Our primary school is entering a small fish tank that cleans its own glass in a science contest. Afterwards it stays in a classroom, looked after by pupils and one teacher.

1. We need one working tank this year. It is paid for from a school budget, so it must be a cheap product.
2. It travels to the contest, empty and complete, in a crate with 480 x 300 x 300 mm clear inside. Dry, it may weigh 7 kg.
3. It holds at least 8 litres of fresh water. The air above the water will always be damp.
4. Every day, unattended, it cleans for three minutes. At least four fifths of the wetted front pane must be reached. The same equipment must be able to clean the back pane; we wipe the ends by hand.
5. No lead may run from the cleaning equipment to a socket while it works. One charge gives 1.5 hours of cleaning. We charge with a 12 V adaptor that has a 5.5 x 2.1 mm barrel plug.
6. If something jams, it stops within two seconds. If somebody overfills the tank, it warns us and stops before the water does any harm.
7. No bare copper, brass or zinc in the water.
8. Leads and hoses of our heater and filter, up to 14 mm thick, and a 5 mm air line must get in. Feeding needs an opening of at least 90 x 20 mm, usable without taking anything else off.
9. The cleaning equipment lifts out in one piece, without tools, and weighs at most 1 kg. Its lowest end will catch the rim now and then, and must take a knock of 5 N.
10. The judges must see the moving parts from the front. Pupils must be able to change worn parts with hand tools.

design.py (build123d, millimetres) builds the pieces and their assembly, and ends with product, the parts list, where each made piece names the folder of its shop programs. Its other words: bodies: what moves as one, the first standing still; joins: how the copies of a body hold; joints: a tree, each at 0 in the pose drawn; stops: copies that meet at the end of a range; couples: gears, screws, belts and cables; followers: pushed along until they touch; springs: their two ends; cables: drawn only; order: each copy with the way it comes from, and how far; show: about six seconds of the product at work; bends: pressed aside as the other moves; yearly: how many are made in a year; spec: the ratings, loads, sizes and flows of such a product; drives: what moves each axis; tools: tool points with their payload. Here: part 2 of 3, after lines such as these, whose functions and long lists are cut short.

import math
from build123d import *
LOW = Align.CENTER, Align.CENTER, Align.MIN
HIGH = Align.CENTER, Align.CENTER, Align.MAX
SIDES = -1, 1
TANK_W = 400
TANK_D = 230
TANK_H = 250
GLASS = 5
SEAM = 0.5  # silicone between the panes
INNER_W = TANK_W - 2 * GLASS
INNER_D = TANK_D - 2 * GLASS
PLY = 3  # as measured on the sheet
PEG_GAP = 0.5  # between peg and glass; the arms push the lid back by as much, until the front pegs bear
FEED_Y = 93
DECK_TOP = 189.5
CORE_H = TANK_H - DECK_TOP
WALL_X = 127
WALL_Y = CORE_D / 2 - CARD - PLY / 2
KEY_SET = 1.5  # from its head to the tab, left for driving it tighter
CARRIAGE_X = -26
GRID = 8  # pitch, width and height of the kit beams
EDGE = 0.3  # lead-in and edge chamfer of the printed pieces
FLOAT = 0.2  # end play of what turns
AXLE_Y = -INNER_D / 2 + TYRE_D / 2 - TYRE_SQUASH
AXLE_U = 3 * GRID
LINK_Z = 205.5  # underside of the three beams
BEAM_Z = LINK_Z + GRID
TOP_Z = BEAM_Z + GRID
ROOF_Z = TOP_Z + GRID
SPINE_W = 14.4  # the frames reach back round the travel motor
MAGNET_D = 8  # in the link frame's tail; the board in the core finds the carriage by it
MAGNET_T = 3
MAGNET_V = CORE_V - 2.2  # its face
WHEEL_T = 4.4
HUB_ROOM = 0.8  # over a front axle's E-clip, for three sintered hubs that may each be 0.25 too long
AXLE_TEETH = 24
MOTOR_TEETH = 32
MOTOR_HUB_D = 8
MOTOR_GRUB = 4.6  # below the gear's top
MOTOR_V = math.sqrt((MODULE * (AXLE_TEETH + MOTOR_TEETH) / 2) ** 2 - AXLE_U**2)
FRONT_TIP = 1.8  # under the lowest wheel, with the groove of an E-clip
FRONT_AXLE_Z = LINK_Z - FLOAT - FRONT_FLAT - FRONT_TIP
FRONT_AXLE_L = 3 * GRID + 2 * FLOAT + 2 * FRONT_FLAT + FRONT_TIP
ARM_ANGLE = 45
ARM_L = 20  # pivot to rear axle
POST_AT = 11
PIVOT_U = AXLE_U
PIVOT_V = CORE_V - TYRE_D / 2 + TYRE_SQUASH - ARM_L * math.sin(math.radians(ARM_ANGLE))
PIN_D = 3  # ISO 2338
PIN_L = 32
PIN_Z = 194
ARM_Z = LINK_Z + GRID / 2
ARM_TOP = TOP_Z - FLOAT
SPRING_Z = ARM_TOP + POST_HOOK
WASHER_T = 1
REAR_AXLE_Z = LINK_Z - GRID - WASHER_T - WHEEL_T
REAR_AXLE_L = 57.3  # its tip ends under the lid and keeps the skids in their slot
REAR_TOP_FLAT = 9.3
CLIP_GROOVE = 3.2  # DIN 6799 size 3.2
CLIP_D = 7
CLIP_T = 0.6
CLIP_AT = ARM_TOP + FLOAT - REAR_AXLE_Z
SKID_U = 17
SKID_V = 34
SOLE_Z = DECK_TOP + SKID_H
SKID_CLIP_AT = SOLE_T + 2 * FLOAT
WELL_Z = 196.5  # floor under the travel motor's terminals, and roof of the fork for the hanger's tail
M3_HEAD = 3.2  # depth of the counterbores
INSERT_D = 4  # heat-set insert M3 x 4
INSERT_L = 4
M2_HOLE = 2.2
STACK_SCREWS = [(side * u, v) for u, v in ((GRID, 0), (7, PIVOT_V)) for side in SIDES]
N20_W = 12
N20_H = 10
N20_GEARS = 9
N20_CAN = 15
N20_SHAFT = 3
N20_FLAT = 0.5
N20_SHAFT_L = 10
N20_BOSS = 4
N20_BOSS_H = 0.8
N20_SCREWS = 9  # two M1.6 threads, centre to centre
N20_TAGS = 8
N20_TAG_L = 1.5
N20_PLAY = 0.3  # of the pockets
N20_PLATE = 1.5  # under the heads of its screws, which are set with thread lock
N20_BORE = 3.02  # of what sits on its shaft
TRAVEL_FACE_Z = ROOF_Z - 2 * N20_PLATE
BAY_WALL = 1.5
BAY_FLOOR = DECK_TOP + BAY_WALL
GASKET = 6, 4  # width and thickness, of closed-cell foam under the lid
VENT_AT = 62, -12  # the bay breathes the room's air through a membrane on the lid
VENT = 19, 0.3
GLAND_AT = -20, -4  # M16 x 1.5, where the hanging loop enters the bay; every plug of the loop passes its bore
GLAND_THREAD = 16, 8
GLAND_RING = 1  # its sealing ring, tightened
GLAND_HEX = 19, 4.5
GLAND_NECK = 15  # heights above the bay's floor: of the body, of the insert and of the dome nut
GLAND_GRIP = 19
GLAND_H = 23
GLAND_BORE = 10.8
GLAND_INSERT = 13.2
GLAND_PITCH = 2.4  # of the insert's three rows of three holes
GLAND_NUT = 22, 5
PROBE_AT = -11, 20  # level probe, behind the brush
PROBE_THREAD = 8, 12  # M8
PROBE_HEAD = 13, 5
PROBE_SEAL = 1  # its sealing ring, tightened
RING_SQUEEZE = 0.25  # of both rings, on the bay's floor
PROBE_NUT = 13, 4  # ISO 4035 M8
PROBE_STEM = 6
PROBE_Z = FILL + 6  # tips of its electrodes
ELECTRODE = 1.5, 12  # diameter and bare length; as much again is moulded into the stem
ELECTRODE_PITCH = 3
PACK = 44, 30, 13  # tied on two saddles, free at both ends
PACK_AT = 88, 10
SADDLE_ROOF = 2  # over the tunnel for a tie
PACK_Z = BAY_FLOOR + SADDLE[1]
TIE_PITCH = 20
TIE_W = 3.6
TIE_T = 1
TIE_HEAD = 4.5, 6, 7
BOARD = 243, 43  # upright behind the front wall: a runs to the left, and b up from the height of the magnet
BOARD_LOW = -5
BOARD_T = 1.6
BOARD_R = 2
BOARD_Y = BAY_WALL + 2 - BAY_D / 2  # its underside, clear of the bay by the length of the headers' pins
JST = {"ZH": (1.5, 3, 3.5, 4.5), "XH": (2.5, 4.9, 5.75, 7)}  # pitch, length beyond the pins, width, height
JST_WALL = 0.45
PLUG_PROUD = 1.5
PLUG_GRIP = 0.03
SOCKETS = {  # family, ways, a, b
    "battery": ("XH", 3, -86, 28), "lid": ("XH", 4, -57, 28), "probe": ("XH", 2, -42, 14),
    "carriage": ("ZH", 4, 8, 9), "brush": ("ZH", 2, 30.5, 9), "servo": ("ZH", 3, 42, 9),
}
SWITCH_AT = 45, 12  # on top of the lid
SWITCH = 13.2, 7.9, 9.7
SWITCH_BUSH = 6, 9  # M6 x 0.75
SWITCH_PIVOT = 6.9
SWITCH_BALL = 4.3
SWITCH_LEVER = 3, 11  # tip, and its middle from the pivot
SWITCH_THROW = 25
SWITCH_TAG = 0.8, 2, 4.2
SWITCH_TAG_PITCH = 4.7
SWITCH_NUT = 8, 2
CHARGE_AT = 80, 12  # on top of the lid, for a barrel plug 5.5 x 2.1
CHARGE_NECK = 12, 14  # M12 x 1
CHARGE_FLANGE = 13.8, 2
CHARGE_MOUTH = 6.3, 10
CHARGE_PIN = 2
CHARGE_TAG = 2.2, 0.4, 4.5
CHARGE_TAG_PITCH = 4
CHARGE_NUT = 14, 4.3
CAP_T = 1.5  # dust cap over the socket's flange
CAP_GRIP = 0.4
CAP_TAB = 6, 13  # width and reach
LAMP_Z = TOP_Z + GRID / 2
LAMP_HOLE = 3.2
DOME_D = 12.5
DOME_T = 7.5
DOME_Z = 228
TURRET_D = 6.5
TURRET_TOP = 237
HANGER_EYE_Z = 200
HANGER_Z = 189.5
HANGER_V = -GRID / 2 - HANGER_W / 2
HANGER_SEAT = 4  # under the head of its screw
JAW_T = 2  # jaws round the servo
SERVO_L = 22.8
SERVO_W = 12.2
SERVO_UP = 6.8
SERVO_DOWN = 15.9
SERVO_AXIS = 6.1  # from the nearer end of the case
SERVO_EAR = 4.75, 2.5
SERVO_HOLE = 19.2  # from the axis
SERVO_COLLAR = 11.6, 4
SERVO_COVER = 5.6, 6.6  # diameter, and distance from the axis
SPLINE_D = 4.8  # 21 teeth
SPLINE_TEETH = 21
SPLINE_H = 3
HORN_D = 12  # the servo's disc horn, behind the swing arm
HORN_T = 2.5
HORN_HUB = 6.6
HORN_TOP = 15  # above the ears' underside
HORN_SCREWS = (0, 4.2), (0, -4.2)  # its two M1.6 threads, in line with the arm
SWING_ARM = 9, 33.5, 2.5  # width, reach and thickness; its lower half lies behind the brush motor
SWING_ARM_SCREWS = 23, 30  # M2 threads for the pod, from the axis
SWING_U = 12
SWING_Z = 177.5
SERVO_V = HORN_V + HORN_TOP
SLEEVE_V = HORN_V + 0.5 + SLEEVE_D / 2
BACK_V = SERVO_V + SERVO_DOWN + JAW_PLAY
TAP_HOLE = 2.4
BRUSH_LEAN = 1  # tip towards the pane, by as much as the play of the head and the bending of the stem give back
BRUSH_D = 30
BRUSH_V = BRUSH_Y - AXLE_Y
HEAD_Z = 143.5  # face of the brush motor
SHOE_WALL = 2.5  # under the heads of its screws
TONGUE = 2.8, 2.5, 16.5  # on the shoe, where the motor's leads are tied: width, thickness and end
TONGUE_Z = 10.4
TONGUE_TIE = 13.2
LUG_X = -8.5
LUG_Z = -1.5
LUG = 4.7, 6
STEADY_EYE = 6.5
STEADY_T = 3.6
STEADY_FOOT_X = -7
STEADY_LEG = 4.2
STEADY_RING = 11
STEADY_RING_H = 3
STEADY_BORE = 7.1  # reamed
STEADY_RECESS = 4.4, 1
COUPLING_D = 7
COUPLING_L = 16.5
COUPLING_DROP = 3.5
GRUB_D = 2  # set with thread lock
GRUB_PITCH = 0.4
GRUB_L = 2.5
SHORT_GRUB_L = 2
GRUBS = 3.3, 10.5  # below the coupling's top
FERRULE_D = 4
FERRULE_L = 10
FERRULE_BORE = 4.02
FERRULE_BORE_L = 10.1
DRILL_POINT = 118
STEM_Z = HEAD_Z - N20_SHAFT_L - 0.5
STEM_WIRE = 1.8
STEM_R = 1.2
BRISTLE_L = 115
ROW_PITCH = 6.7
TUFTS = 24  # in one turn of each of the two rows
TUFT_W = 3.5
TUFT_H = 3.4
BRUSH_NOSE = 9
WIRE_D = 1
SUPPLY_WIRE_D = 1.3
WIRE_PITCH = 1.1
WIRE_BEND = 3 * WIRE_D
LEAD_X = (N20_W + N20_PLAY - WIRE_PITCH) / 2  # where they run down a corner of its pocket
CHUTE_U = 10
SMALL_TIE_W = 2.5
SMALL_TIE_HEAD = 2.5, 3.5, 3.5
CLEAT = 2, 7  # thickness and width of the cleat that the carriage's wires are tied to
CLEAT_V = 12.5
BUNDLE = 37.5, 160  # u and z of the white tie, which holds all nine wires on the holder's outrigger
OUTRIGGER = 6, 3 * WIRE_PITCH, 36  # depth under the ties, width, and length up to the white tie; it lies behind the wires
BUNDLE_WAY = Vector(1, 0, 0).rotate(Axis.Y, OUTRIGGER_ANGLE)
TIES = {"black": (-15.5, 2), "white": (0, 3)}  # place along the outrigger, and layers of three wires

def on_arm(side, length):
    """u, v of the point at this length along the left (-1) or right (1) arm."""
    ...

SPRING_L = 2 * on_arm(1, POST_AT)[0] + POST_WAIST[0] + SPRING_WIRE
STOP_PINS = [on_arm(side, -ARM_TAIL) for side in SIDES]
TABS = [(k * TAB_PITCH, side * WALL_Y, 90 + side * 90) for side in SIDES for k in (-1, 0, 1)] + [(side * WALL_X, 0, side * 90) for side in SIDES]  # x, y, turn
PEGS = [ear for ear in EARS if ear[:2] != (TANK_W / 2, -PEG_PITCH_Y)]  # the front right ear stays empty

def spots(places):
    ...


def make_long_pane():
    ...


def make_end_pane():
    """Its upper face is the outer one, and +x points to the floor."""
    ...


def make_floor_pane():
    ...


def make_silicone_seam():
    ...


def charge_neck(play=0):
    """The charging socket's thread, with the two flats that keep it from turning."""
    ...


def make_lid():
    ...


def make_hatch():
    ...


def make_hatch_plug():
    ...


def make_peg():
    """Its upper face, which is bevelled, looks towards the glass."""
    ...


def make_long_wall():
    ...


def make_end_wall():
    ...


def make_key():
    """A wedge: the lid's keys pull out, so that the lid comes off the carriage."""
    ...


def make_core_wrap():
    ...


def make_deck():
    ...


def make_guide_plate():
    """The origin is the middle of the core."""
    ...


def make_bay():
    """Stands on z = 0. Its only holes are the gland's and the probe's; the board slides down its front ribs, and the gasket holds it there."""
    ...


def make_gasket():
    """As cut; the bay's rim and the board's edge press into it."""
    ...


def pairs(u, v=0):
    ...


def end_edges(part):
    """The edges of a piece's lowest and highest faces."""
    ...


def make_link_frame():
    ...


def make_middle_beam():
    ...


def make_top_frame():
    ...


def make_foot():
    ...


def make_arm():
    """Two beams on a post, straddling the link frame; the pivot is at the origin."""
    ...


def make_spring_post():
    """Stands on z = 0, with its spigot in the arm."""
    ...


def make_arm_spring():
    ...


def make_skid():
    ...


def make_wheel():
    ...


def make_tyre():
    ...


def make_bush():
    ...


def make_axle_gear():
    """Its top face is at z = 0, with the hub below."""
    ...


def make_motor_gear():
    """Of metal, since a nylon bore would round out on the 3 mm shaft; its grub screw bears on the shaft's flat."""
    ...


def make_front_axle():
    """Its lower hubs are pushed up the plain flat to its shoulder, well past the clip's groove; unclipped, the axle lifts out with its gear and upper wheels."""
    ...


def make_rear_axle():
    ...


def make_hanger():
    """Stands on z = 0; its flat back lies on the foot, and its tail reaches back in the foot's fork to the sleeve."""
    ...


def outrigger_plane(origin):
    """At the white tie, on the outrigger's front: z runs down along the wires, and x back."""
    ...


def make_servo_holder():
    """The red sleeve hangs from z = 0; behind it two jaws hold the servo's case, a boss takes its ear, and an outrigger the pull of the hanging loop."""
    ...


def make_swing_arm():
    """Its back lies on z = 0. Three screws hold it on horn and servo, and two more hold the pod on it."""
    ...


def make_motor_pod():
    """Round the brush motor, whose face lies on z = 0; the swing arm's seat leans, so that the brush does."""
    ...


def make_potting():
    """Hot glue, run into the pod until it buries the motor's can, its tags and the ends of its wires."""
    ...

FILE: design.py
def make_steady():
    """A stay from the pod's lug to a ring round the coupling; the origin is the brush motor's face."""
    face, low = -(N20_H + N20_PLAY) / 2, FLOAT - COUPLING_DROP - COUPLING_L
    with BuildPart() as steady:
        with BuildSketch(Plane.XZ.offset(-face)):
            with Locations((LUG_X, LUG_Z)):
                Circle(STEADY_EYE / 2)
            Polygon((LUG_X - STEADY_LEG / 2, LUG_Z), (STEADY_FOOT_X - STEADY_LEG / 2, low), (STEADY_FOOT_X + STEADY_LEG / 2, low), (LUG_X + STEADY_LEG / 2, LUG_Z), align=None)
        extrude(amount=STEADY_T)
        with BuildSketch(Plane.XY.offset(low)):
            SlotCenterPoint((STEADY_FOOT_X / 2, (face - STEADY_T / 2) / 2), (0, 0), STEADY_T)
            Circle(STEADY_RING / 2)
        extrude(amount=STEADY_RING_H)
        with Locations((LUG_X, face, LUG_Z - LUG[1] / 2)):  # heel under the lug, against turning
            Box(STEADY_T, STEADY_T, JAW_T, align=(Align.CENTER, Align.MIN, Align.MAX))
        with Locations((0, 0, low + STEADY_RING_H)):
            CounterSinkHole(STEADY_BORE / 2, STEADY_BORE / 2 + EDGE, counter_sink_angle=90)
        with Locations(Location((LUG_X, face - STEADY_T, LUG_Z), (90, 0, 0))):
            CounterBoreHole(TAP_HOLE / 2, STEADY_RECESS[0] / 2, STEADY_RECESS[1])
    return steady.part


def make_coupling():
    """Reamed for the motor's shaft above and for the brush's ferrule below."""
    with BuildPart() as coupling:
        Cylinder(COUPLING_D / 2, COUPLING_L, align=HIGH)
        Hole(N20_BORE / 2)
        with Locations((0, 0, FERRULE_BORE_L - COUPLING_L)):
            Cylinder(FERRULE_BORE / 2, FERRULE_BORE_L, align=HIGH, mode=Mode.SUBTRACT)
            Cone(FERRULE_BORE / 2, 0, FERRULE_BORE / 2 / math.tan(math.radians(DRILL_POINT / 2)), align=LOW, mode=Mode.SUBTRACT)
        chamfer(end_edges(coupling), EDGE)
        with Locations([Location((0, 0, -drop), (90, 0, 0)) for drop in GRUBS]):
            Cylinder(GRUB_D / 2, COUPLING_D, align=LOW, mode=Mode.SUBTRACT)
    return coupling.part


def make_lamp_dome():
    rise = DOME_Z - LAMP_Z
    with BuildPart() as dome:
        with BuildSketch(Plane.XZ):
            with BuildLine():
                side = Line((DOME_D / 2, 0), (DOME_D / 2, DOME_T - DOME_D / 3))
                crown = EllipticalCenterArc((0, DOME_T - DOME_D / 3), DOME_D / 2, DOME_D / 3, arc_size=90)
                Polyline(crown @ 1, (0, 0), side @ 0)
            make_face()
        revolve(axis=Axis.Z)
        with Locations(Location((0, 0, DOME_T / 2), (-90, 0, 0))):
            Cylinder(TURRET_D / 2, TURRET_TOP - DOME_Z, align=LOW)
        fillet(dome.edges().group_by(Axis.Y)[-1], TURRET_D / 3)
        with Locations((0, -rise)):
            Hole(2, 1.2)
            Hole(LAMP_HOLE / 2, 5.5)
    return dome.part


# Bought units


def make_brush_stem():
    """Two twisted wires in a ferrule, hanging from z = 0."""
    length = BRISTLE_L - 1
    with BuildPart() as stem:
        Cylinder(FERRULE_D / 2, FERRULE_L, align=HIGH)
        with BuildSketch(Plane.XY.offset(-FERRULE_L)) as section:
            with Locations([(0, side * STEM_R) for side in SIDES]):
                Circle(STEM_WIRE / 2)
        for wire in section.sketch.faces():
            add(Solid.extrude_linear_with_rotation(wire, (0, 0, -FERRULE_L), (0, 0, -length), -180 * length / ROW_PITCH))
    return stem.part


def make_bristles():
    """Tufts that stand out between the stem's wires in two helical rows, trimmed round at both ends."""
    core, root, tufts = STEM_R - STEM_WIRE / 2, 0.1, []
    for k in range(round((BRISTLE_L - TUFT_H) / ROW_PITCH * TUFTS / 2) + 1):
        drop = TUFT_H / 2 + 2 * ROW_PITCH * k / TUFTS
        nose = max(0, drop - BRISTLE_L + BRUSH_NOSE, BRUSH_NOSE / 2 - drop) / BRUSH_NOSE
        share = math.sqrt(1 - nose**2)
        wide = share * TUFT_W / 2
        tuft = Solid.make_wedge(2 * root, share * BRUSH_D / 2 - core + root, 1, root - wide, 0.5 - TUFT_H / 2, root + wide, 0.5 + TUFT_H / 2)
        tufts += [Location((0, 0, -FERRULE_L - drop), 360 * (k / TUFTS) + side * 90) * Pos(-root, core - root, -0.5) * tuft for side in SIDES]
    with BuildPart() as bristles:
        with Locations((0, 0, -FERRULE_L)):
            Cylinder(core, BRISTLE_L, align=HIGH)
        add(tufts)
    return bristles.part


def make_n20_gearbox():
    """Its face lies on z = 0 and the shaft points to +z."""
    with BuildPart() as gearbox:
        Box(N20_W, N20_H, 1.5, align=HIGH)
        with Locations((0, 0, 1 - N20_GEARS)):
            Box(N20_W, N20_H, 1, align=HIGH)
        with Locations((0, 0, -4.8)):
            Box(N20_W, N20_H, 0.6, align=HIGH)
        with Locations([(side * (N20_W / 2 - 1.1), side * (1.1 - N20_H / 2), -0.5) for side in SIDES]):
            Cylinder(1, N20_GEARS - 1, align=HIGH)  # posts
        with Locations((-1.8, -1.8, 1 - N20_GEARS), (2.2, 2, 1 - N20_GEARS)):
            Cylinder(2.7, 2.6, align=LOW)  # middle gears
        Cylinder(N20_BOSS / 2, N20_BOSS_H, align=LOW)
        Hole(N20_SHAFT / 2 + 0.03, 2)
        with Locations(pairs(N20_SCREWS / 2)):
            Hole(0.8, 2)
    return gearbox.part


def make_n20_can():
    with BuildPart() as can:
        with BuildSketch(Plane.XY.offset(-N20_GEARS)):
            Circle(N20_W / 2)
            Rectangle(N20_W + 1, N20_H, mode=Mode.INTERSECT)
        extrude(amount=-N20_CAN)
        with Locations((0, 0, -N20_GEARS - N20_CAN)):
            Cylinder(2.5, 1, align=HIGH)  # rear bearing
            with Locations(pairs(N20_TAGS / 2)):
                Box(0.4, 1.8, N20_TAG_L, align=HIGH)
    return can.part


def make_n20_shaft():
    with BuildPart() as shaft:
        with BuildSketch(Plane.XY.offset(-4.5)):  # last gear
            Circle(3.3)
            with PolarLocations(3.5, 22):
                Rectangle(0.9, 0.5)
        extrude(amount=2.8)
        with Locations((0, 0, N20_SHAFT_L)):
            Cylinder(N20_SHAFT / 2, N20_SHAFT_L + 4.5, align=HIGH)
        with Locations((0, N20_SHAFT / 2 - N20_FLAT, N20_BOSS_H + 0.2)):
            Box(N20_SHAFT, N20_SHAFT, N20_SHAFT_L, align=(Align.CENTER, Align.MIN, Align.MIN), mode=Mode.SUBTRACT)
    return shaft.part


def make_servo_case():
    """The ears' underside lies on z = 0 and the output points to +z; the ear beside the lead is cut off."""
    with BuildPart() as case:
        with Locations((SERVO_AXIS, 0, SERVO_UP)):
            Box(SERVO_L, SERVO_W, SERVO_UP + SERVO_DOWN, align=(Align.MAX, Align.CENTER, Align.MAX))
        fillet(case.edges().filter_by(Axis.Z), 0.6)
        with BuildSketch():
            with Locations((SERVO_AXIS - SERVO_L - SERVO_EAR[0], 0)):
                RectangleRounded(2 * SERVO_EAR[0], SERVO_W, 1, align=(Align.MIN, Align.CENTER))
            with Locations((-SERVO_HOLE, 0)):
                Circle(TAP_HOLE / 2, mode=Mode.SUBTRACT)
        extrude(amount=SERVO_EAR[1])
        with Locations((0, 0, SERVO_UP)):
            Cylinder(SERVO_COLLAR[0] / 2, SERVO_COLLAR[1], align=LOW)
            with Locations((-SERVO_COVER[1], 0)):
                Cylinder(SERVO_COVER[0] / 2, SERVO_COLLAR[1], align=LOW)
        with Locations((0, 0, SERVO_UP + SERVO_COLLAR[1])):
            Hole(SPLINE_D / 2 + 0.05, SERVO_COLLAR[1])
    return case.part


def make_servo_output():
    top = SERVO_UP + SERVO_COLLAR[1] + SPLINE_H
    with BuildPart() as output:
        with Locations((0, 0, top)):
            Cylinder(SPLINE_D / 2, SERVO_COLLAR[1] + SPLINE_H - 0.1, align=HIGH)
            with PolarLocations(SPLINE_D / 2, SPLINE_TEETH):
                Box(0.5, 0.3, SPLINE_H - 0.4, align=HIGH, mode=Mode.SUBTRACT)
            Hole(1, 5)
    return output.part


def make_servo_horn():
    seat = SERVO_UP + SERVO_COLLAR[1] + SPLINE_H
    with BuildPart() as horn:
        with Locations((0, 0, HORN_TOP)):
            Cylinder(HORN_D / 2, HORN_T, align=HIGH)
            Cylinder(HORN_HUB / 2, HORN_TOP - seat + SPLINE_H - 0.5, align=HIGH)
            Hole(M2_HOLE / 2)
            with Locations(HORN_SCREWS):
                Hole(0.8)
        with Locations((0, 0, seat)):
            Cylinder(SPLINE_D / 2, SPLINE_H, align=HIGH, mode=Mode.SUBTRACT)
    return horn.part


def make_battery():
    with BuildPart() as pack:
        Box(*PACK, align=LOW)
        fillet(pack.edges(), 2)
    return pack.part


def make_tie(across, along, band, head):
    """A cable tie, drawn round a section of this size, with its head towards +x."""
    with BuildPart() as tie:
        with BuildSketch():
            RectangleRounded(across + 2 * TIE_T, along + 2 * TIE_T, TIE_T)
            Rectangle(across, along, mode=Mode.SUBTRACT)
        extrude(amount=band / 2, both=True)
        with Locations((across / 2, 0)):
            Box(*head, align=(Align.MIN, Align.CENTER, Align.CENTER))
    return tie.part


def make_gland_body():
    """The gland's origin is on the bay's floor, under its sealing ring."""
    with BuildPart() as body:
        with Locations((0, 0, GLAND_RING)):
            add(make_nut(GLAND_BORE, *GLAND_HEX))
        with Locations((0, 0, GLAND_NECK)):
            Cylinder(GLAND_THREAD[0] / 2, GLAND_NECK - GLAND_RING + GLAND_THREAD[1], align=HIGH)
            CounterBoreHole(GLAND_BORE / 2, GLAND_INSERT / 2, GLAND_NECK - GLAND_RING - GLAND_HEX[1])
        chamfer(body.edges().group_by(Axis.Z)[0], 0.7)
    return body.part


def make_gland_insert():
    """As the dome nut squeezes it, with its slits shut round the nine wires."""
    with BuildPart() as insert:
        with Locations((0, 0, GLAND_GRIP)):
            Cylinder(GLAND_INSERT / 2, GLAND_GRIP - GLAND_RING - GLAND_HEX[1], align=HIGH)
            with GridLocations(GLAND_PITCH, GLAND_PITCH, 3, 3):
                Hole(WIRE_D / 2)
    return insert.part


def make_gland_dome():
    low = GLAND_RING + GLAND_HEX[1] + 1
    with BuildPart() as dome:
        with Locations((0, 0, low)):
            Cylinder(GLAND_HEX[0] / 2 - EDGE, GLAND_H - low, align=LOW)
            fillet(dome.edges().group_by(Axis.Z)[-1], 3)
            add(make_nut(GLAND_THREAD[0], GLAND_HEX[0], GLAND_NECK - low))
        for d, top in ((GLAND_THREAD[0], GLAND_NECK + 1), (GLAND_INSERT, GLAND_GRIP), (GLAND_BORE, GLAND_H)):
            Cylinder(d / 2, top, align=LOW, mode=Mode.SUBTRACT)
    return dome.part


def make_probe_body():
    """Its head stands on z = 0, and its two leads come potted in the head."""
    stem = BAY_FLOOR + PROBE_SEAL - PROBE_Z - ELECTRODE[1]
    with BuildPart() as body:
        with BuildSketch():
            RegularPolygon(PROBE_HEAD[0] / 2, 6, major_radius=False)
        extrude(amount=PROBE_HEAD[1])
        Cylinder(PROBE_THREAD[0] / 2, PROBE_THREAD[1], align=HIGH)
        Cylinder(PROBE_STEM / 2, stem, align=HIGH)
        with Locations([(x, y, -stem) for x, y in pairs(ELECTRODE_PITCH / 2)]):
            Cylinder(ELECTRODE[0] / 2, ELECTRODE[1], align=LOW, mode=Mode.SUBTRACT)
    return body.part


def make_vent():
    with BuildPart() as vent:
        Cylinder(VENT[0] / 2, VENT[1], align=LOW)
    return vent.part


def make_control_board():
    with BuildPart() as board:
        with BuildSketch():
            with Locations((0, BOARD_LOW)):
                RectangleRounded(*BOARD, BOARD_R, align=(Align.CENTER, Align.MIN))
        extrude(amount=BOARD_T)
    return board.part


def make_socket(family, ways):
    """A JST top-entry header with its key slot."""
    pitch, more, width, height = JST[family]
    length = (ways - 1) * pitch + more
    with BuildPart() as socket:
        Box(length, width, height, align=LOW)
        with Locations((0, 0, 1)):
            Box(length - 2 * JST_WALL, width - 2 * JST_WALL, height, align=LOW, mode=Mode.SUBTRACT)
        with Locations((0, -width / 2, height / 2)):
            Box(pitch, width / 2, height, align=LOW, mode=Mode.SUBTRACT)
    return socket.part


def make_plug(family, ways):
    pitch, more, width, height = JST[family]
    length = (ways - 1) * pitch + more
    with BuildPart() as plug:
        with Locations((0, 0, 1)):
            Box(length - 2 * JST_WALL, width - 2 * JST_WALL + PLUG_GRIP, height - 1, align=LOW)
        with Locations((0, 0, height)):
            Box(length, width - 2 * JST_WALL, PLUG_PROUD, align=LOW)
        with Locations((0, -width / 2, height / 2 + FLOAT)):
            Box(pitch - FLOAT, JST_WALL, height / 2, align=(Align.CENTER, Align.MIN, Align.MIN))  # key
    return plug.part


def make_switch_body():
    """Its case hangs from z = 0, and its threaded bush stands through the lid."""
    with BuildPart() as body:
        Box(*SWITCH, align=HIGH)
        Cylinder(SWITCH_BUSH[0] / 2, SWITCH_BUSH[1], align=LOW)
        chamfer(body.edges().group_by(Axis.Z)[-1], EDGE)
        with Locations((0, 0, SWITCH_BUSH[1])):
            Hole(SWITCH_BALL / 2 + 0.05, SWITCH_BUSH[1] - SWITCH_PIVOT + SWITCH_BALL / 2 + FLOAT)
        with Locations((0, 0, -SWITCH[2])):
            with GridLocations(SWITCH_TAG_PITCH, 0, 3, 1):
                Box(*SWITCH_TAG, align=HIGH)
    return body.part


def make_switch_lever():
    """Upright, about its pivot."""
    tip, reach = SWITCH_LEVER
    with BuildPart() as lever:
        Sphere(SWITCH_BALL / 2)
        Cone(tip / 3, tip / 2 - 0.05, reach, align=LOW)
        with Locations((0, 0, reach)):
            Sphere(tip / 2)
    return lever.part


def make_charge_socket():
    """Its flange lies on z = 0; the middle tag is the pin's, the front one the sleeve's."""
    with BuildPart() as socket:
        extrude(charge_neck(), amount=-CHARGE_NECK[1])
        Cylinder(CHARGE_FLANGE[0] / 2, CHARGE_FLANGE[1], align=LOW)
        chamfer(socket.edges().group_by(Axis.Z)[-1], 0.5)
        with Locations((0, 0, CHARGE_FLANGE[1] - CHARGE_MOUTH[1])):
            Cylinder(CHARGE_MOUTH[0] / 2, CHARGE_MOUTH[1], align=LOW, mode=Mode.SUBTRACT)
            Cylinder(CHARGE_PIN / 2, CHARGE_MOUTH[1] - 1, align=LOW)
        with Locations((0, 0, -CHARGE_NECK[1])):
            with GridLocations(0, CHARGE_TAG_PITCH, 1, 3):
                Box(*CHARGE_TAG, align=HIGH)
    return socket.part


def make_charge_cap():
    """Its skirt stands on z = 0 and grips the socket's flange."""
    flange, height = CHARGE_FLANGE
    with BuildPart() as cap:
        Cylinder(flange / 2 + CAP_T, height + CAP_T, align=LOW)
        with BuildSketch(Plane.XY.offset(height)):
            SlotCenterPoint((CAP_TAB[1] / 2 - CAP_TAB[0] / 4, 0), (0, 0), CAP_TAB[0])
        extrude(amount=CAP_T)
        fillet(cap.edges().group_by(Axis.Z)[-1], CAP_T / 3)
        Cylinder((flange - CAP_GRIP) / 2, height, align=LOW, mode=Mode.SUBTRACT)
    return cap.part


# Standard parts


def make_cap_screw(d, length, head):
    """ISO 4762."""
    with BuildPart() as screw:
        Cylinder(head / 2, d, align=LOW)
        Cylinder(d / 2, length, align=HIGH)
        chamfer(end_edges(screw), d / 12)
        with BuildSketch(Plane.XY.offset(d)):
            RegularPolygon(0.42 * d, 6, major_radius=False)
        extrude(amount=-0.55 * d, mode=Mode.SUBTRACT)
    return screw.part


def make_pan_screw(d, length, head, height, point=0):
    """ISO 7045, or a tapping screw with a point."""
    with BuildPart() as screw:
        Cylinder(head / 2, height, align=LOW)
        fillet(screw.edges().group_by(Axis.Z)[-1], 0.45 * height)
        Cylinder(d / 2, length - point, align=HIGH)
        if point:
            with Locations((0, 0, -length)):
                Cone(d / 10, d / 2, point, align=LOW)
        with Locations((0, 0, height)):
            with PolarLocations(0, 2, angular_range=180):
                Box(0.55 * head, head / 8, height / 2, align=HIGH, mode=Mode.SUBTRACT)
    return screw.part


def make_nut(d, flats, height):
    with BuildPart() as nut:
        with BuildSketch():
            RegularPolygon(flats / 2, 6, major_radius=False)
            Circle(d / 2, mode=Mode.SUBTRACT)
        extrude(amount=height)
    return nut.part


def make_grub_screw(length):
    with BuildPart() as screw:
        Cylinder(GRUB_D / 2, length, align=HIGH)
        chamfer(screw.edges().group_by(Axis.Z)[0], 0.25)
        with BuildSketch():
            RegularPolygon(0.45, 6, major_radius=False)
        extrude(amount=-0.8, mode=Mode.SUBTRACT)
    return screw.part


def make_ring(outside, bore, height, align=LOW):
    with BuildPart() as ring:
        Cylinder(outside / 2, height, align=align)
        Hole(bore / 2)
    return ring.part


def make_pin(d, length):
    with BuildPart() as pin:
        Cylinder(d / 2, length, align=LOW)
        chamfer(end_edges(pin), 0.25)
    return pin.part


def make_e_clip():
    with BuildPart() as clip:
        with BuildSketch():
            Circle(CLIP_D / 2)
            Circle(CLIP_GROOVE / 2, mode=Mode.SUBTRACT)
            Rectangle(CLIP_D, 0.85 * CLIP_GROOVE, align=(Align.MIN, Align.CENTER), mode=Mode.SUBTRACT)
        extrude(amount=CLIP_T)
    return clip.part


def make_lamp():
    with BuildPart() as lamp:
        with Locations((0, 0, 1)):
            Cylinder(1.5, 4.2, align=LOW)
        fillet(lamp.edges().group_by(Axis.Z)[-1], 1.4)
        Cylinder(1.9, 1, align=LOW)
        with Locations(pairs(1.25)):
            Box(0.5, 0.5, 4, align=HIGH)
    return lamp.part


def at(u, v, z):
    """A point of the carriage in the tank's frame."""
    return [CARRIAGE_X + u, AXLE_Y + v, z]


HEAD = Pos(at(SWING_U, BRUSH_V, HEAD_Z)) * Rot(-BRUSH_LEAN, 0, 0)
BOARD_PLANE = Plane((0, BOARD_Y, ARM_Z), (-1, 0, 0), (0, 1, 0))
OUTRIGGER_PLANE = outrigger_plane(at(BUNDLE[0], BACK_V, BUNDLE[1]))
PROBE_TOP = BAY_FLOOR + PROBE_SEAL + PROBE_HEAD[1]


def mesh_turn(side):
    """The angle at which a front axle's gear meshes with the motor's."""
    line = math.degrees(math.atan2(-MOTOR_V, side * AXLE_U))
    return (line + 180 + 180 / AXLE_TEETH + line * MOTOR_TEETH / AXLE_TEETH) % (360 / AXLE_TEETH)


if __name__ == "__main__":
    long_pane, end_pane, peg, key = make_long_pane(), make_end_pane(), make_peg(), make_key()
    long_wall, end_wall, arm, skid, post = make_long_wall(), make_end_wall(), make_arm(), make_skid(), make_spring_post()
    wheel, tyre, bush, axle_gear = make_wheel(), make_tyre(), make_bush(), make_axle_gear()
    front_axle, rear_axle, e_clip, washer = make_front_axle(), make_rear_axle(), make_e_clip(), make_ring(10, 5.3, WASHER_T)
    gearbox, can, shaft = make_n20_gearbox(), make_n20_can(), make_n20_shaft()
    pin, insert, grub = make_pin(PIN_D, PIN_L), make_ring(INSERT_D, 3, INSERT_L, HIGH), make_grub_screw(GRUB_L)
    stack_screw, motor_screw, tapping_screw = make_cap_screw(3, 25, 5.5), make_cap_screw(1.6, 3, 3), make_pan_screw(2.2, 8, 4.2, 1.8, 1.76)
    short_screw, arm_screw, pod_screw = make_cap_screw(3, 8, 5.5), make_cap_screw(1.6, 5, 3), make_pan_screw(2, 5, 4, 1.6)
    battery_tie, electrode = make_tie(PACK[2] + SADDLE_ROOF, PACK[1], TIE_W, TIE_HEAD), make_pin(ELECTRODE[0], 2 * ELECTRODE[1])
    ties = {name: make_tie(OUTRIGGER[0] + layers * WIRE_PITCH, OUTRIGGER[1], SMALL_TIE_W, SMALL_TIE_HEAD) for name, (along, layers) in TIES.items()}

    UPRIGHT, OVER = Rot(90, 0, 0), Rot(180, 0, 0)
    wall_middle = Pos(0, 0, DECK_TOP + CORE_H / 2)
    sheet = UPRIGHT * Pos(0, 0, -PLY / 2)
    fronts = [Pos(at(side * AXLE_U, 0, FRONT_AXLE_Z)) * Rot(0, 0, mesh_turn(side)) for side in SIDES]
    rears = [Pos(at(*on_arm(side, ARM_L), REAR_AXLE_Z)) for side in SIDES]
    hubs = FRONT_TIP + HUB_ROOM
    levels = hubs + 1.5 * WHEEL_T, hubs + WHEEL_T / 2, FRONT_AXLE_L - 1.5 * WHEEL_T, FRONT_AXLE_L - WHEEL_T / 2
    wheels = [place * Pos(0, 0, z) for place in fronts for z in levels]
    wheels += [place * Pos(0, 0, z) for place in rears for z in (WHEEL_T / 2, REAR_AXLE_L - REAR_TOP_FLAT + WHEEL_T / 2)]
    travel_motor = Pos(at(0, MOTOR_V, TRAVEL_FACE_Z))
    servo = Pos(at(SWING_U, SERVO_V, SWING_Z)) * UPRIGHT
    brush = HEAD * Pos(0, 0, STEM_Z - HEAD_Z)
    grub_end = N20_SHAFT / 2 - N20_FLAT + GRUB_L
    sleeve = Pos(at(0, SLEEVE_V, HANGER_Z))
    board, pack = BOARD_PLANE.location, Pos(*PACK_AT, PACK_Z)
    gland, probe = Pos(*GLAND_AT, BAY_FLOOR), Pos(*PROBE_AT, BAY_FLOOR)
    horn = servo * Pos(0, 0, HORN_TOP)
    tied = {name: OUTRIGGER_PLANE.location * Pos((OUTRIGGER[0] - layers * WIRE_PITCH) / 2, 0, along) for name, (along, layers) in TIES.items()}
    switch, charge = Pos(*SWITCH_AT, TANK_H), Pos(*CHARGE_AT, TANK_H)
    jack = {name: board * Pos(a, b, BOARD_T) for name, (family, ways, a, b) in SOCKETS.items()}
    sockets = {name: make_socket(family, ways) for name, (family, ways, a, b) in SOCKETS.items()}
    plugs = {name: make_plug(family, ways) for name, (family, ways, a, b) in SOCKETS.items()}

    assembly = Compound(children=[
        Pos(0, 0, GLASS / 2) * make_floor_pane(),  # Floor pane-1
        *[Pos(0, side * (TANK_D - GLASS) / 2, TANK_H / 2) * UPRIGHT * long_pane for side in SIDES],  # Long pane
        *[Pos(side * (TANK_W - GLASS) / 2, 0, TANK_H / 2) * Rot(0, 0, 90 - side * 90) * Rot(0, 90, 0) * end_pane for side in SIDES],  # End pane
        Pos(0, 0, 0) * make_silicone_seam(),  # Silicone seam-1
        Pos(0, 0, TANK_H) * make_lid(),  # Lid-1
        Pos(0, FEED_Y, TANK_H + PLY) * make_hatch(),  # Hatch-1
        Pos(0, FEED_Y, TANK_H) * make_hatch_plug(),  # Hatch plug-1
        *[place * Pos(0, -PEG_GAP - PLY / 2, TANK_H + PLY) * Rot(0, 0, 180) * sheet * peg for place in spots(PEGS)],  # Peg
        *[Pos(0, side * WALL_Y) * wall_middle * sheet * long_wall for side in SIDES],  # Long wall

        *[Pos(side * WALL_X, 0) * wall_middle * Rot(0, 0, 90) * sheet * end_wall for side in SIDES],  # End wall
        *[place * Pos(0, -PLY / 2 - KEY_SET, z) * key for z in (DECK_TOP - 2 * PLY, TANK_H + PLY) for place in spots(TABS)],  # Key
        Pos(0, 0, DECK_TOP) * make_core_wrap(),  # Core wrap-1
        Pos(0, 0, DECK_TOP - PLY) * make_deck(),  # Deck-1
        Pos(0, 0, DECK_TOP) * make_guide_plate(),  # Guide plate-1
        Pos(0, 0, DECK_TOP) * make_bay(),  # Bay-1
        Pos(0, 0, TANK_H - GASKET[1]) * make_gasket(),  # Gasket-1
        Pos(*VENT_AT, TANK_H + PLY) * make_vent(),  # Vent-1
        gland * make_gland_body(),  # Gland body-1
        gland * Pos(0, 0, -RING_SQUEEZE) * make_ring(GLAND_HEX[0], GLAND_THREAD[0], GLAND_RING + RING_SQUEEZE),  # Gland ring-1
        gland * make_gland_insert(),  # Gland insert-1
        gland * make_gland_dome(),  # Gland dome-1
        gland * Pos(0, 0, -BAY_WALL) * OVER * make_nut(GLAND_THREAD[0], *GLAND_NUT),  # Gland nut-1
        probe * Pos(0, 0, PROBE_SEAL) * make_probe_body(),  # Probe body-1
        probe * Pos(0, 0, -RING_SQUEEZE) * make_ring(PROBE_HEAD[0], PROBE_THREAD[0], PROBE_SEAL + RING_SQUEEZE),  # Probe ring-1
        *[Pos(PROBE_AT[0] + x, PROBE_AT[1], PROBE_Z) * electrode for x, y in pairs(ELECTRODE_PITCH / 2)],  # Probe electrode
        probe * Pos(0, 0, -BAY_WALL - PLY - PROBE_NUT[1]) * make_nut(PROBE_THREAD[0], *PROBE_NUT),  # Probe nut-1
        board * make_control_board(),  # Control board-1
        jack["battery"] * sockets["battery"],  # Battery socket-1
        jack["battery"] * plugs["battery"],  # Battery plug-1
        jack["lid"] * sockets["lid"],  # Lid socket-1
        jack["lid"] * plugs["lid"],  # Lid plug-1
        jack["probe"] * sockets["probe"],  # Probe socket-1
        jack["probe"] * plugs["probe"],  # Probe plug-1
        jack["carriage"] * sockets["carriage"],  # Carriage socket-1
        jack["carriage"] * plugs["carriage"],  # Carriage plug-1
        jack["brush"] * sockets["brush"],  # Small socket-1
        jack["brush"] * plugs["brush"],  # Small plug-1
        jack["servo"] * sockets["servo"],  # Head socket-1
        jack["servo"] * plugs["servo"],  # Head plug-1
        pack * make_battery(),  # Battery-1
        *[pack * Pos(side * TIE_PITCH / 2, 0, (PACK[2] - SADDLE_ROOF) / 2) * Rot(0, -90, 0) * battery_tie for side in SIDES],  # Battery tie
        switch * make_switch_body(),  # Switch body-1
        switch * Pos(0, 0, SWITCH_PIVOT) * Rot(0, -SWITCH_THROW / 2, 0) * make_switch_lever(),  # Switch lever-1
        switch * Pos(0, 0, PLY) * make_nut(SWITCH_BUSH[0], *SWITCH_NUT),  # Switch nut-1
        charge * Pos(0, 0, PLY) * make_charge_socket(),  # Charge socket-1
        charge * OVER * make_nut(CHARGE_NECK[0], *CHARGE_NUT),  # Charge nut-1
        charge * Pos(0, 0, PLY) * make_charge_cap(),  # Charge cap-1
        Pos(at(0, 0, SOLE_Z)) * make_foot(),  # Foot-1
        Pos(at(0, 0, LINK_Z)) * make_link_frame(),  # Link frame-1
        Pos(at(0, MAGNET_V, ARM_Z)) * UPRIGHT * make_pin(MAGNET_D, MAGNET_T),  # Magnet-1
        Pos(at(0, 0, BEAM_Z)) * make_middle_beam(),  # Middle beam-1
        Pos(at(0, 0, TOP_Z)) * make_top_frame(),  # Top frame-1
        *[Pos(at(u, v, SOLE_Z)) * skid for u, v in pairs(SKID_U, SKID_V)],  # Skid
        *[Pos(at(u, v, LINK_Z)) * insert for u, v in STACK_SCREWS],  # Insert
        Pos(at(0, -GRID / 2, HANGER_EYE_Z)) * UPRIGHT * insert,  # Insert-5
        sleeve * insert,  # Insert-6
        *[Pos(at(u, v, ROOF_Z - M3_HEAD)) * stack_screw for u, v in STACK_SCREWS],  # Stack screw
        *[Pos(at(u, v, PIN_Z)) * pin for u, v in pairs(PIVOT_U, PIVOT_V)],  # Pivot pin
        *[Pos(at(u, v, PIN_Z)) * pin for u, v in STOP_PINS],  # Stop pin
        *[Pos(at(*on_arm(side, 0), ARM_Z)) * Rot(0, 0, 90 - side * (90 - ARM_ANGLE)) * arm for side in SIDES],  # Arm
        *[Pos(at(*on_arm(side, POST_AT), ARM_TOP)) * post for side in SIDES],  # Spring post
        Pos(at(-SPRING_L / 2, on_arm(1, POST_AT)[1], SPRING_Z)) * Rot(0, 90, 0) * Rot(0, 0, 90) * make_arm_spring(),  # Arm spring-1
        *[place * front_axle for place in fronts],  # Front axle
        *[place * Pos(0, 0, hubs + 2 * WHEEL_T) * bush for place in fronts],  # Bush
        *[place * Pos(0, 0, FRONT_AXLE_L - 2 * WHEEL_T) * axle_gear for place in fronts],  # Axle gear
        *[place * rear_axle for place in rears],  # Rear axle
        *[place * Pos(0, 0, WHEEL_T) * washer for place in rears],  # Thrust washer
        *[place * Pos(0, 0, CLIP_AT) * Rot(0, 0, 90 + side * 90) * e_clip for side, place in zip(SIDES, rears)],  # E-clip
        *[Pos(at(u, v, SOLE_Z + SKID_CLIP_AT)) * Rot(0, 0, -90) * e_clip for u, v in pairs(SKID_U, SKID_V)],  # E-clip
        *[Pos(at(u, v, FRONT_AXLE_Z + FRONT_TIP - CLIP_T)) * Rot(0, 0, 90) * e_clip for u, v in pairs(AXLE_U)],  # E-clip
        *[place * wheel for place in wheels],  # Wheel
        *[place * tyre for place in wheels],  # Tyre
        travel_motor * Rot(0, 0, 90) * gearbox,  # Travel gearbox-1
        travel_motor * Rot(0, 0, 90) * can,  # Travel motor-1
        travel_motor * shaft,  # Travel shaft-1
        travel_motor * Pos(0, 0, N20_SHAFT_L) * make_motor_gear(),  # Motor gear-1
        *[travel_motor * Pos(0, side * N20_SCREWS / 2, N20_PLATE) * motor_screw for side in SIDES],  # Motor screw
        Pos(at(0, -GRID / 2, LAMP_Z)) * UPRIGHT * Rot(0, 0, 90) * make_lamp(),  # Lamp-1
        Pos(at(0, -GRID / 2, DOME_Z)) * UPRIGHT * make_lamp_dome(),  # Lamp dome-1
        Pos(at(0, HANGER_V, HANGER_Z)) * make_hanger(),  # Hanger-1
        Pos(at(0, -GRID / 2 - HANGER_SEAT, HANGER_EYE_Z)) * UPRIGHT * short_screw,  # Hanger screw-1
        sleeve * make_servo_holder(),  # Servo holder-1
        Pos(at(0, SLEEVE_V, WELL_Z - M3_HEAD)) * short_screw,  # Holder screw-1
        servo * make_servo_case(),  # Servo case-1
        servo * make_servo_output(),  # Servo output-1
        servo * make_servo_horn(),  # Servo horn-1
        horn * make_swing_arm(),  # Swing arm-1
        horn * Pos(0, 0, SWING_ARM[2]) * make_pan_screw(2, 8, 4, 1.6),  # Horn screw-1
        *[horn * Pos(u, v, SWING_ARM[2]) * arm_screw for u, v in HORN_SCREWS],  # Arm screw
        *[horn * Pos(0, -reach, -SHOE_WALL) * OVER * pod_screw for reach in SWING_ARM_SCREWS],  # Pod screw
        servo * Pos(-SERVO_HOLE, 0, SERVO_EAR[1]) * tapping_screw,  # Tapping screw-1
        HEAD * make_motor_pod(),  # Motor pod-1
        HEAD * OVER * gearbox,  # Brush gearbox-1
        HEAD * OVER * can,  # Brush motor-1
        HEAD * OVER * shaft,  # Brush shaft-1
        *[HEAD * Pos(u, v, -N20_PLATE) * OVER * motor_screw for u, v in pairs(N20_SCREWS / 2)],  # Motor screw
        HEAD * make_potting(),  # Potting-1
        HEAD * make_steady(),  # Steady-1
        HEAD * Pos(LUG_X, STEADY_RECESS[1] - STEADY_T - (N20_H + N20_PLAY) / 2, LUG_Z) * UPRIGHT * tapping_screw,  # Tapping screw-2
        HEAD * Pos(0, 0, -COUPLING_DROP) * make_coupling(),  # Coupling-1
        HEAD * Pos(0, -grub_end, -COUPLING_DROP - GRUBS[0]) * UPRIGHT * grub,  # Grub screw-1
        travel_motor * Pos(0, grub_end, N20_SHAFT_L - MOTOR_GRUB) * Rot(-90, 0, 0) * grub,  # Grub screw-2
        HEAD * Pos(0, -FERRULE_D / 2 - SHORT_GRUB_L, -COUPLING_DROP - GRUBS[1]) * UPRIGHT * make_grub_screw(SHORT_GRUB_L),  # Short grub screw-1
        Pos(at(CHUTE_U + CLEAT[0] / 2, CLEAT_V, ARM_Z)) * make_tie(CLEAT[0] + WIRE_D, CLEAT[1], SMALL_TIE_W, SMALL_TIE_HEAD),  # Cleat tie-1
        HEAD * Pos(LEAD_X, TONGUE_TIE, TONGUE_Z + WIRE_PITCH - TONGUE[1] / 2) * UPRIGHT * Rot(0, 0, -90) * make_tie(TONGUE[1] + 2 * WIRE_PITCH, TONGUE[0], SMALL_TIE_W, SMALL_TIE_HEAD),  # Pod tie-1
        tied["black"] * ties["black"],  # Lead tie-1
        tied["white"] * ties["white"],  # Wire tie-1
        brush * make_brush_stem(),  # Brush stem-1
        brush * make_bristles(),  # Bristles-1
    ])


def copies(name, *numbers):
    return [f"{name}-{n}" for n in numbers]


def made(folder, material, finish, **more):
    return {"folder": folder, "material": material, "finish": finish, **more}


def bought(name, material, finish, grams, **more):
    return {"bought": name, "material": material, "finish": finish, "grams": grams, **more}


def thread(d, pitch, start, end, male=False):
    return {"male": male, "d": d, "pitch": pitch, "from": start, "to": end}


def n20(role, rpm):
    name = f"GA12-N20 gear motor, 6 V, 0.5 W, {rpm} rpm, short tags"
    return {
        f"{role} gearbox": bought(name, "brass", "brass", 3, threads=[thread(1.6, 0.35, [u, 0, 0], [u, 0, -1.5]) for u, v in pairs(N20_SCREWS / 2)]),
        f"{role} motor": bought(name, "steel", "zinc steel", 5.5),
        f"{role} shaft": bought(name, "steel", "steel", 1.5),
    }


def glass(width, height, *more):
    return bought(", ".join([f"float glass {width:g} x {height:g} x {GLASS}, edges ground", *more]), "glass", "clear", round(width * height * GLASS * 0.0025))


WOOD, GREY, DARK, WHITE, BLACK = "birch plywood", "#8b8e8c plastic", "#5c605e plastic", "#e6e4d8 plastic", "#1b1c1e plastic"
SERVO = "hobby servo micro 13 g, metal gears and disc horn, 4.8 to 6 V, 0.18 N m"
BRUSH = f"twisted-wire tube brush {BRUSH_D} x {BRISTLE_L}, wires {STEM_WIRE} mm, ferrule {FERRULE_D} mm"
TOGGLE = "sealed toggle switch, SPDT on-on, M6 bush, 5 A, IP67"
BARREL = "DC-022 charging socket 5.5 x 2.1, M12 neck, 24 V 1 A"
GLAND = "cable gland M16 x 1.5, nylon, IP68, with a slit insert for nine wires of 1 mm"
PROBE = "conductive water level sensor, two electrodes, M8, 12 V 1 mA"
SMALL_TIE = "cable tie 2.5 x 60, nylon, 80 N"
SPLINE_TOP = SERVO_UP + SERVO_COLLAR[1] + SPLINE_H

PIECES = {
    "Floor pane": glass(INNER_W - 2 * SEAM, INNER_D - 2 * SEAM),
    "Long pane": glass(TANK_W, TANK_H),
    "End pane": glass(INNER_D - 2 * SEAM, TANK_H, "with a frosted fill line"),
    "Silicone seam": bought("aquarium silicone adhesive", "silicone adhesive", "#24413f rubber", 6),
    "Lid": made("lid", "plywood", WOOD),
    "Hatch": made("hatch", "plywood", WOOD),
    "Hatch plug": made("hatch_plug", "plywood", WOOD),
    "Peg": made("peg", "plywood", WOOD),
    "Long wall": made("long_wall", "plywood", WOOD),
    "End wall": made("end_wall", "plywood", WOOD),
    "Key": made("key", "plywood", WOOD),
    "Deck": made("deck", "plywood", WOOD),
    "Guide plate": made("guide_plate", "plywood", WOOD),
    "Core wrap": made("core_wrap", "card", "#9a7f58 card"),
    "Bay": made("bay", "PA12", "#e6e4d8 paint"),
    "Gasket": made("gasket", "foam", "black foam"),
    "Magnet": {"bought": "MAGNET 8x3"},
    "Foot": made("foot", "PA12", BLACK),
    "Link frame": made("link_frame", "PA12", GREY),
    "Middle beam": made("middle_beam", "PA12", WHITE),
    "Top frame": made("top_frame", "PA12", GREY),
    "Arm": made("arm", "PA12", WHITE),
    "Spring post": made("spring_post", "PA12", "#33446e plastic"),
    "Arm spring": made("arm_spring", "stainless steel 304", "stainless steel"),
    "Skid": made("skid", "acetal (POM)", BLACK),
    "Front axle": made("front_axle", "stainless steel 303", "stainless steel"),
    "Rear axle": made("rear_axle", "stainless steel 303", "stainless steel"),
    "Bush": made("bush", "PA12", GREY),
    "Wheel": made("wheel", "PA12", GREY),
    "Axle gear": made("axle_gear", "PA12", DARK),
    "Motor gear": made("motor_gear", "aluminium 6061-T6", "#1b1c1e anodised aluminium", threads=[thread(GRUB_D, GRUB_PITCH, [0, MOTOR_HUB_D / 2, -MOTOR_GRUB], [0, 1, -MOTOR_GRUB])]),
    "Hanger": made("hanger", "PA12", GREY),
    "Servo holder": made("servo_holder", "PA12", "#b3202a plastic"),
    "Swing arm": made("swing_arm", "stainless steel 304", "blackened stainless steel", threads=[thread(2, 0.4, [0, -reach, 0], [0, -reach, SWING_ARM[2]]) for reach in SWING_ARM_SCREWS]),
    "Motor pod": made("motor_pod", "PA12", "#c5c8c6 plastic"),
    "Steady": made("steady", "PA12", "#c6b274 plastic"),
    "Lamp dome": made("lamp_dome", "PA12", "#a9acaa plastic"),
    "Coupling": made("coupling", "stainless steel 303", "stainless steel", threads=[thread(GRUB_D, GRUB_PITCH, [0, -COUPLING_D / 2, -drop], [0, -1, -drop]) for drop in GRUBS]),
    "Control board": made("control_board", "FR4", "black"),
    "Tyre": bought("rubber ring, 21 mm bore, 4 mm cord, 70 Shore A, drawn stretched", "rubber EPDM", "#333534 rubber", 1.2),
    "Insert": {"bought": "INSERT M3x4"},
    "Stack screw": {"bought": "ISO4762 M3x25", "finish": "stainless steel"},
    "Hanger screw": {"bought": "ISO4762 M3x8", "finish": "stainless steel"},
    "Holder screw": {"bought": "ISO4762 M3x8", "finish": "stainless steel"},
    "Probe nut": {"bought": "ISO4035 M8", "finish": "stainless steel"},
    "Motor screw": {"bought": "ISO4762 M1.6x3", "finish": "stainless steel"},
    "Horn screw": {"bought": "ISO7045 M2x8", "finish": "stainless steel"},
    "Arm screw": {"bought": "ISO4762 M1.6x5", "finish": "blackened stainless steel"},
    "Pod screw": {"bought": "ISO7045 M2x5", "finish": "stainless steel"},
    "Tapping screw": {"bought": "TAPPING 2.2x8", "finish": "stainless steel"},
    "Grub screw": {"bought": "ISO4026 M2x2.5", "finish": "blackened stainless steel"},
    "Short grub screw": {"bought": "ISO4026 M2x2", "finish": "blackened stainless steel"},
    "Stop pin": {"bought": "ISO2338 3x32", "finish": "stainless steel"},
    "Pivot pin": {"bought": "ISO2338 3x32", "finish": "stainless steel"},
    "Thrust washer": {"bought": "NYLON M5", "finish": BLACK},
    "E-clip": {"bought": "DIN6799 3.2", "finish": "stainless steel"},
    "Lamp": {"bought": "LED 3", "finish": "red plastic"},
    **n20("Travel", 15),
    **n20("Brush", 100),
    "Servo case": bought(SERVO, "pa6, glass-filled", BLACK, 12.7),
    "Servo output": bought(SERVO, "brass", "brass", 0.7, threads=[thread(2, 0.4, [0, 0, SPLINE_TOP], [0, 0, SPLINE_TOP - 5])]),
    "Servo horn": bought(SERVO, "aluminium", "#1b1c1e anodised aluminium", 1, threads=[thread(1.6, 0.35, [u, v, HORN_TOP], [u, v, HORN_TOP - HORN_T]) for u, v in HORN_SCREWS]),
    "Brush stem": bought(BRUSH, "stainless steel", "#4a4538 steel", 6),
    "Bristles": bought(BRUSH, "nylon bristle", "#c2ab6c plastic", 8),
    "Potting": bought("hot-melt adhesive, clear", "hot-melt adhesive", "clear", 0.7),
    "Battery": bought("lithium polymer battery 2S, 7.4 V, 550 mAh, 3 A, with balancing protection board and 10 k thermistor", "foil pouch, lithium polymer", "#33446e plastic", 31),
    "Battery tie": bought("releasable cable tie 3.6 x 150, nylon, 130 N", "pa66", BLACK, 0.6, flexible=True),
    "Cleat tie": bought(f"{SMALL_TIE}, black", "pa66", BLACK, 0.1),
    "Pod tie": bought(f"{SMALL_TIE}, black", "pa66", BLACK, 0.1),
    "Lead tie": bought(f"{SMALL_TIE}, black", "pa66", BLACK, 0.1),
    "Wire tie": bought(SMALL_TIE, "pa66", "white plastic", 0.1),
    "Vent": bought("self-adhesive vent, 19 mm, IP67, ePTFE membrane on a polyester carrier", "polyester", "white plastic", 0.1),
    "Gland body": bought(GLAND, "pa6", BLACK, 3.3, threads=[thread(GLAND_THREAD[0], 1.5, [0, 0, GLAND_RING], [0, 0, GLAND_RING - GLAND_THREAD[1]], male=True)]),
    "Gland ring": bought(GLAND, "rubber EPDM", "black rubber", 0.1),
    "Gland insert": bought(GLAND, "rubber EPDM", "black rubber", 2),
    "Gland dome": bought(GLAND, "pa6", BLACK, 2.1),
    "Gland nut": bought("locknut M16 x 1.5, nylon", "pa6", BLACK, 1.3, threads=[thread(GLAND_THREAD[0], 1.5, [0, 0, 0], [0, 0, GLAND_NUT[1]])]),
    "Probe body": bought(PROBE, "acetal (POM)", "white plastic", 3.6, threads=[thread(PROBE_THREAD[0], 1.25, [0, 0, 0], [0, 0, -PROBE_THREAD[1]], male=True)]),
    "Probe ring": bought(PROBE, "rubber EPDM", "black rubber", 0.1),
    "Probe electrode": bought(PROBE, "stainless steel 316", "stainless steel", 0.3),
    "Battery socket": bought("JST B3B-XH-A header, 3 A", "pa66", "white plastic", 0.4),
    "Battery plug": bought("JST XHP-3 plug, 3 A", "pa66", "white plastic", 0.3),
    "Lid socket": bought("JST B4B-XH-A header, 3 A", "pa66", "white plastic", 0.5),
    "Lid plug": bought("JST XHP-4 plug, 3 A", "pa66", "white plastic", 0.4),
    "Probe socket": bought("JST B2B-XH-A header, 3 A", "pa66", "white plastic", 0.3),
    "Probe plug": bought("JST XHP-2 plug, 3 A", "pa66", "white plastic", 0.2),
    "Carriage socket": bought("JST B4B-ZR header, 1 A", "pa66", "white plastic", 0.2),
    "Carriage plug": bought("JST ZHR-4 plug, 1 A", "pa66", "white plastic", 0.1),
    "Small socket": bought("JST B2B-ZR header, 1 A", "pa66", "white plastic", 0.1),
    "Small plug": bought("JST ZHR-2 plug, 1 A", "pa66", "white plastic", 0.1),
    "Head socket": bought("JST B3B-ZR header, 1 A", "pa66", "white plastic", 0.1),
    "Head plug": bought("JST ZHR-3 plug, 1 A", "pa66", "white plastic", 0.1),
    "Switch body": bought(TOGGLE, "brass", "nickel", 3, threads=[thread(SWITCH_BUSH[0], 0.75, [0, 0, 0.5], [0, 0, SWITCH_BUSH[1]], male=True)]),
    "Switch lever": bought(TOGGLE, "brass", "chrome", 0.9),
    "Switch nut": bought("panel nut M6 x 0.75", "brass", "nickel", 0.5, threads=[thread(SWITCH_BUSH[0], 0.75, [0, 0, 0], [0, 0, SWITCH_NUT[1]])]),
    "Charge socket": bought(BARREL, "pa6, glass-filled", BLACK, 2.4, threads=[thread(CHARGE_NECK[0], 1, [0, 0, 0], [0, 0, -CHARGE_NECK[1]], male=True)]),
    "Charge cap": bought("silicone dust cap for a DC-022 panel mount", "silicone", "black rubber", 0.6),
    "Charge nut": bought("panel nut M12 x 1", "brass", "nickel", 2, threads=[thread(CHARGE_NECK[0], 1, [0, 0, 0], [0, 0, CHARGE_NUT[1]])]),
}

UP, DOWN, LEFT, RIGHT, FRONT, BACK = [0, 0, 1], [0, 0, -1], [-1, 0, 0], [1, 0, 0], [0, -1, 0], [0, 1, 0]
ALONG_BRUSH, FROM_TIP, HEAD_FRONT = list(Plane(HEAD).z_dir), list(-Plane(HEAD).z_dir), list(-Plane(HEAD).y_dir)


def fixed(*points):
    """Points of a cable in the tank's frame: x, y, z, and a direction where it has one."""
    return [("tank", Vector(point[:3]), *point[3:]) for point in points]


def on(body, *points):
    """Points of a cable as u, v, z, with the carriage where it stands."""
    return [(body, Vector(at(*point[:3])), *point[3:]) for point in points]


def wire(colour, *points, d=WIRE_D, stuff="rubber"):
    """At a point without a direction, it runs from the point before towards the point after."""
    through = []
    for k, (body, place, *heading) in enumerate(points):
        before, after = points[max(k - 1, 0)][1], points[min(k + 1, len(points) - 1)][1]
        through.append([body, list(place), list(Vector(heading[0] if heading else after - before).normalized())])
    return {"d": d, "finish": f"{colour} {stuff}", "through": through}


def way(name, k):
    """x, y, z where the wire of way k leaves a plug."""
    family, ways, a, b = SOCKETS[name]
    return tuple(BOARD_PLANE.from_local_coords((a + (k - (ways - 1) / 2) * JST[family][0], b, BOARD_T + JST[family][3] + PLUG_PROUD)))


def battery_wire(k, colour, d=SUPPLY_WIRE_D):
    (x, y, z), (px, py, pz) = (PACK_AT[0] + PACK[0] / 2, PACK_AT[1] + 4 * (k - 1), PACK_Z + PACK[2] / 2), way("battery", k)
    return wire(colour, *fixed((x, y, z, RIGHT), (x + 8, y, z + 8, UP), (px + 12, y / 2 - 6, pz - 6), (px, py, pz, FRONT)), d=d)


def probe_wire(k, colour):
    x, y = PROBE_AT[0] - SIDES[k] * ELECTRODE_PITCH / 2, PROBE_AT[1]
    return wire(colour, *fixed((x, y, PROBE_TOP, UP), (x + 12, y - 3, PROBE_TOP + 18 + 2 * k), (*way("probe", k), FRONT)))


def switch_tag(k):
    return SWITCH_AT[0] + k * SWITCH_TAG_PITCH, SWITCH_AT[1], TANK_H - SWITCH[2] - SWITCH_TAG[2]


def charge_tag(k):
    return CHARGE_AT[0], CHARGE_AT[1] + k * CHARGE_TAG_PITCH, TANK_H + PLY - CHARGE_NECK[1] - CHARGE_TAG[2]


def lid_wire(k, colour, tag):
    """With a bight, so that the lid lifts far enough to reach its plug."""
    (x, y, z), low = way("lid", k), PACK_Z + PACK[2] + 7
    bight = (x, y + 6, z - 6, DOWN), (x, y + 6, low + 12, DOWN), ((x + tag[0]) / 2, (y + 6 + tag[1]) / 2, low, [tag[0] - x, tag[1] - y - 6, 0]), (*tag[:2], low + 14, UP)
    return wire(colour, *fixed((x, y, z, BACK), *bight, (*tag, UP)), d=SUPPLY_WIRE_D)


def through_ties(row, layer):
    """Along the outrigger in one of three rows; the third layer passes only the white tie."""
    ends = [along + side * SMALL_TIE_W / 2 for along, layers in TIES.values() if layer < layers for side in SIDES]
    return [("carriage", OUTRIGGER_PLANE.from_local_coords((-(layer + 0.5) * WIRE_PITCH, (row - 1) * WIRE_PITCH, end)), BUNDLE_WAY) for end in ends]


def to_board(lane, name, k):
    """From the bottom of the hanging loop up through the gland to way k of a plug."""
    across, along = WIRE_PITCH * (lane % 3 - 1), WIRE_PITCH * (1 - lane // 3)
    hole, (x, y, z) = {"carriage": 0, "brush": 4, "servo": 6}[name] + k, way(name, k)
    gx, gy = GLAND_AT[0] + GLAND_PITCH * (1 - hole // 3), GLAND_AT[1] + GLAND_PITCH * (hole % 3 - 1)
    bottom = (88.5 + across, 35 + along, 93.5, [1, 0.5, -3]), (92.5 + across, 41, 85.5 + along, BACK), (92 + across, 47 - along, 92.5, [-0.5, 1, 3])
    rise = (87, 53, 113), (77, 59, 133), (60, 66, 152), (42.5, 74, 164), (29.5, 82, 171.5), (16, 88, 174.5)
    fan = across + WIRE_PITCH * (-1, 1, 0)[lane // 3]
    return [
        *on("tank", *bottom, *[(u + fan, v + along, z + fan) for u, v, z in rise]),
        *fixed((gx, gy, BAY_FLOOR + GLAND_RING - GLAND_THREAD[1], UP), (gx, gy, BAY_FLOOR + GLAND_H, UP), ((gx + x) / 2, gy - 5, z + 4 + 1.5 * (hole % 3)), (x, y, z, FRONT)),
    ]


def down_chute(k):
    """Past the cleat, over the servo and back along its end to the ties, and from there in a free span down the loop"""
    v, level, end = CLEAT_V + WIRE_PITCH * (k - 1.5), SWING_Z + SERVO_W / 2 + 0.8, SWING_U + SERVO_AXIS + 2
    turn, low = WIRE_BEND + 0.5, SWING_Z - 2.5 - WIRE_PITCH * (3 - k)
    chute = (CHUTE_U, v, BEAM_Z, DOWN), (CHUTE_U, v, level + turn, DOWN), (CHUTE_U + turn, v, level, RIGHT), (end - turn, v, level, RIGHT), (end, v, level - turn, DOWN)
    beside = (end, CLEAT_V + 7, low, BACK), (end, BACK_V - 8, low, BACK)
    span = (51.5 + k / 3, 42 - 1.2 * k, 140), (66.5, 43 - 1.2 * k, 120.5 + k / 2), (79.5, 43 - 1.2 * k, 104.5)
    return [*on("carriage", *chute, *beside), *through_ties(1 + k // 2, k % 2), *on("tank", *span)]


def travel_wire(k, colour, lane):
    """From a tag up the corner of the pocket, beside the motor's can."""
    tag, corner, z = MOTOR_V + SIDES[k] * N20_TAGS / 2, MOTOR_V + SIDES[k] * 5.3, TRAVEL_FACE_Z - N20_GEARS - N20_CAN - N20_TAG_L
    chute = CLEAT_V + SIDES[k] * 1.5 * WIRE_PITCH
    over = ((4.2 + CHUTE_U) / 2, (corner + chute) / 2, BEAM_Z + 3, [CHUTE_U - 4.2, chute - corner, 0])
    return wire(colour, *on("carriage", (0, tag, z, [4.2, corner - tag, -2.5]), (4.2, corner, z + 2.6, UP), (4.2, corner, BEAM_Z, UP), over), *down_chute(3 * k), *to_board(lane, "carriage", 2 + k))


def lamp_wire(k, colour, lane):
    level, behind = LAMP_Z + (k - 0.5) * 2.5, GRID / 2 + 1.5
    out = (0, 0, level, BACK), (0, behind - 3.5, level, BACK), (3.5, behind, level, RIGHT), (SPINE_W / 2, behind, level, RIGHT), (CHUTE_U + 3, CLEAT_V + k - 3.5, BEAM_Z + 7 + k, [0, 0.5, -1])
    return wire(colour, *on("carriage", *out), *down_chute(1 + k), *to_board(lane, "carriage", k))
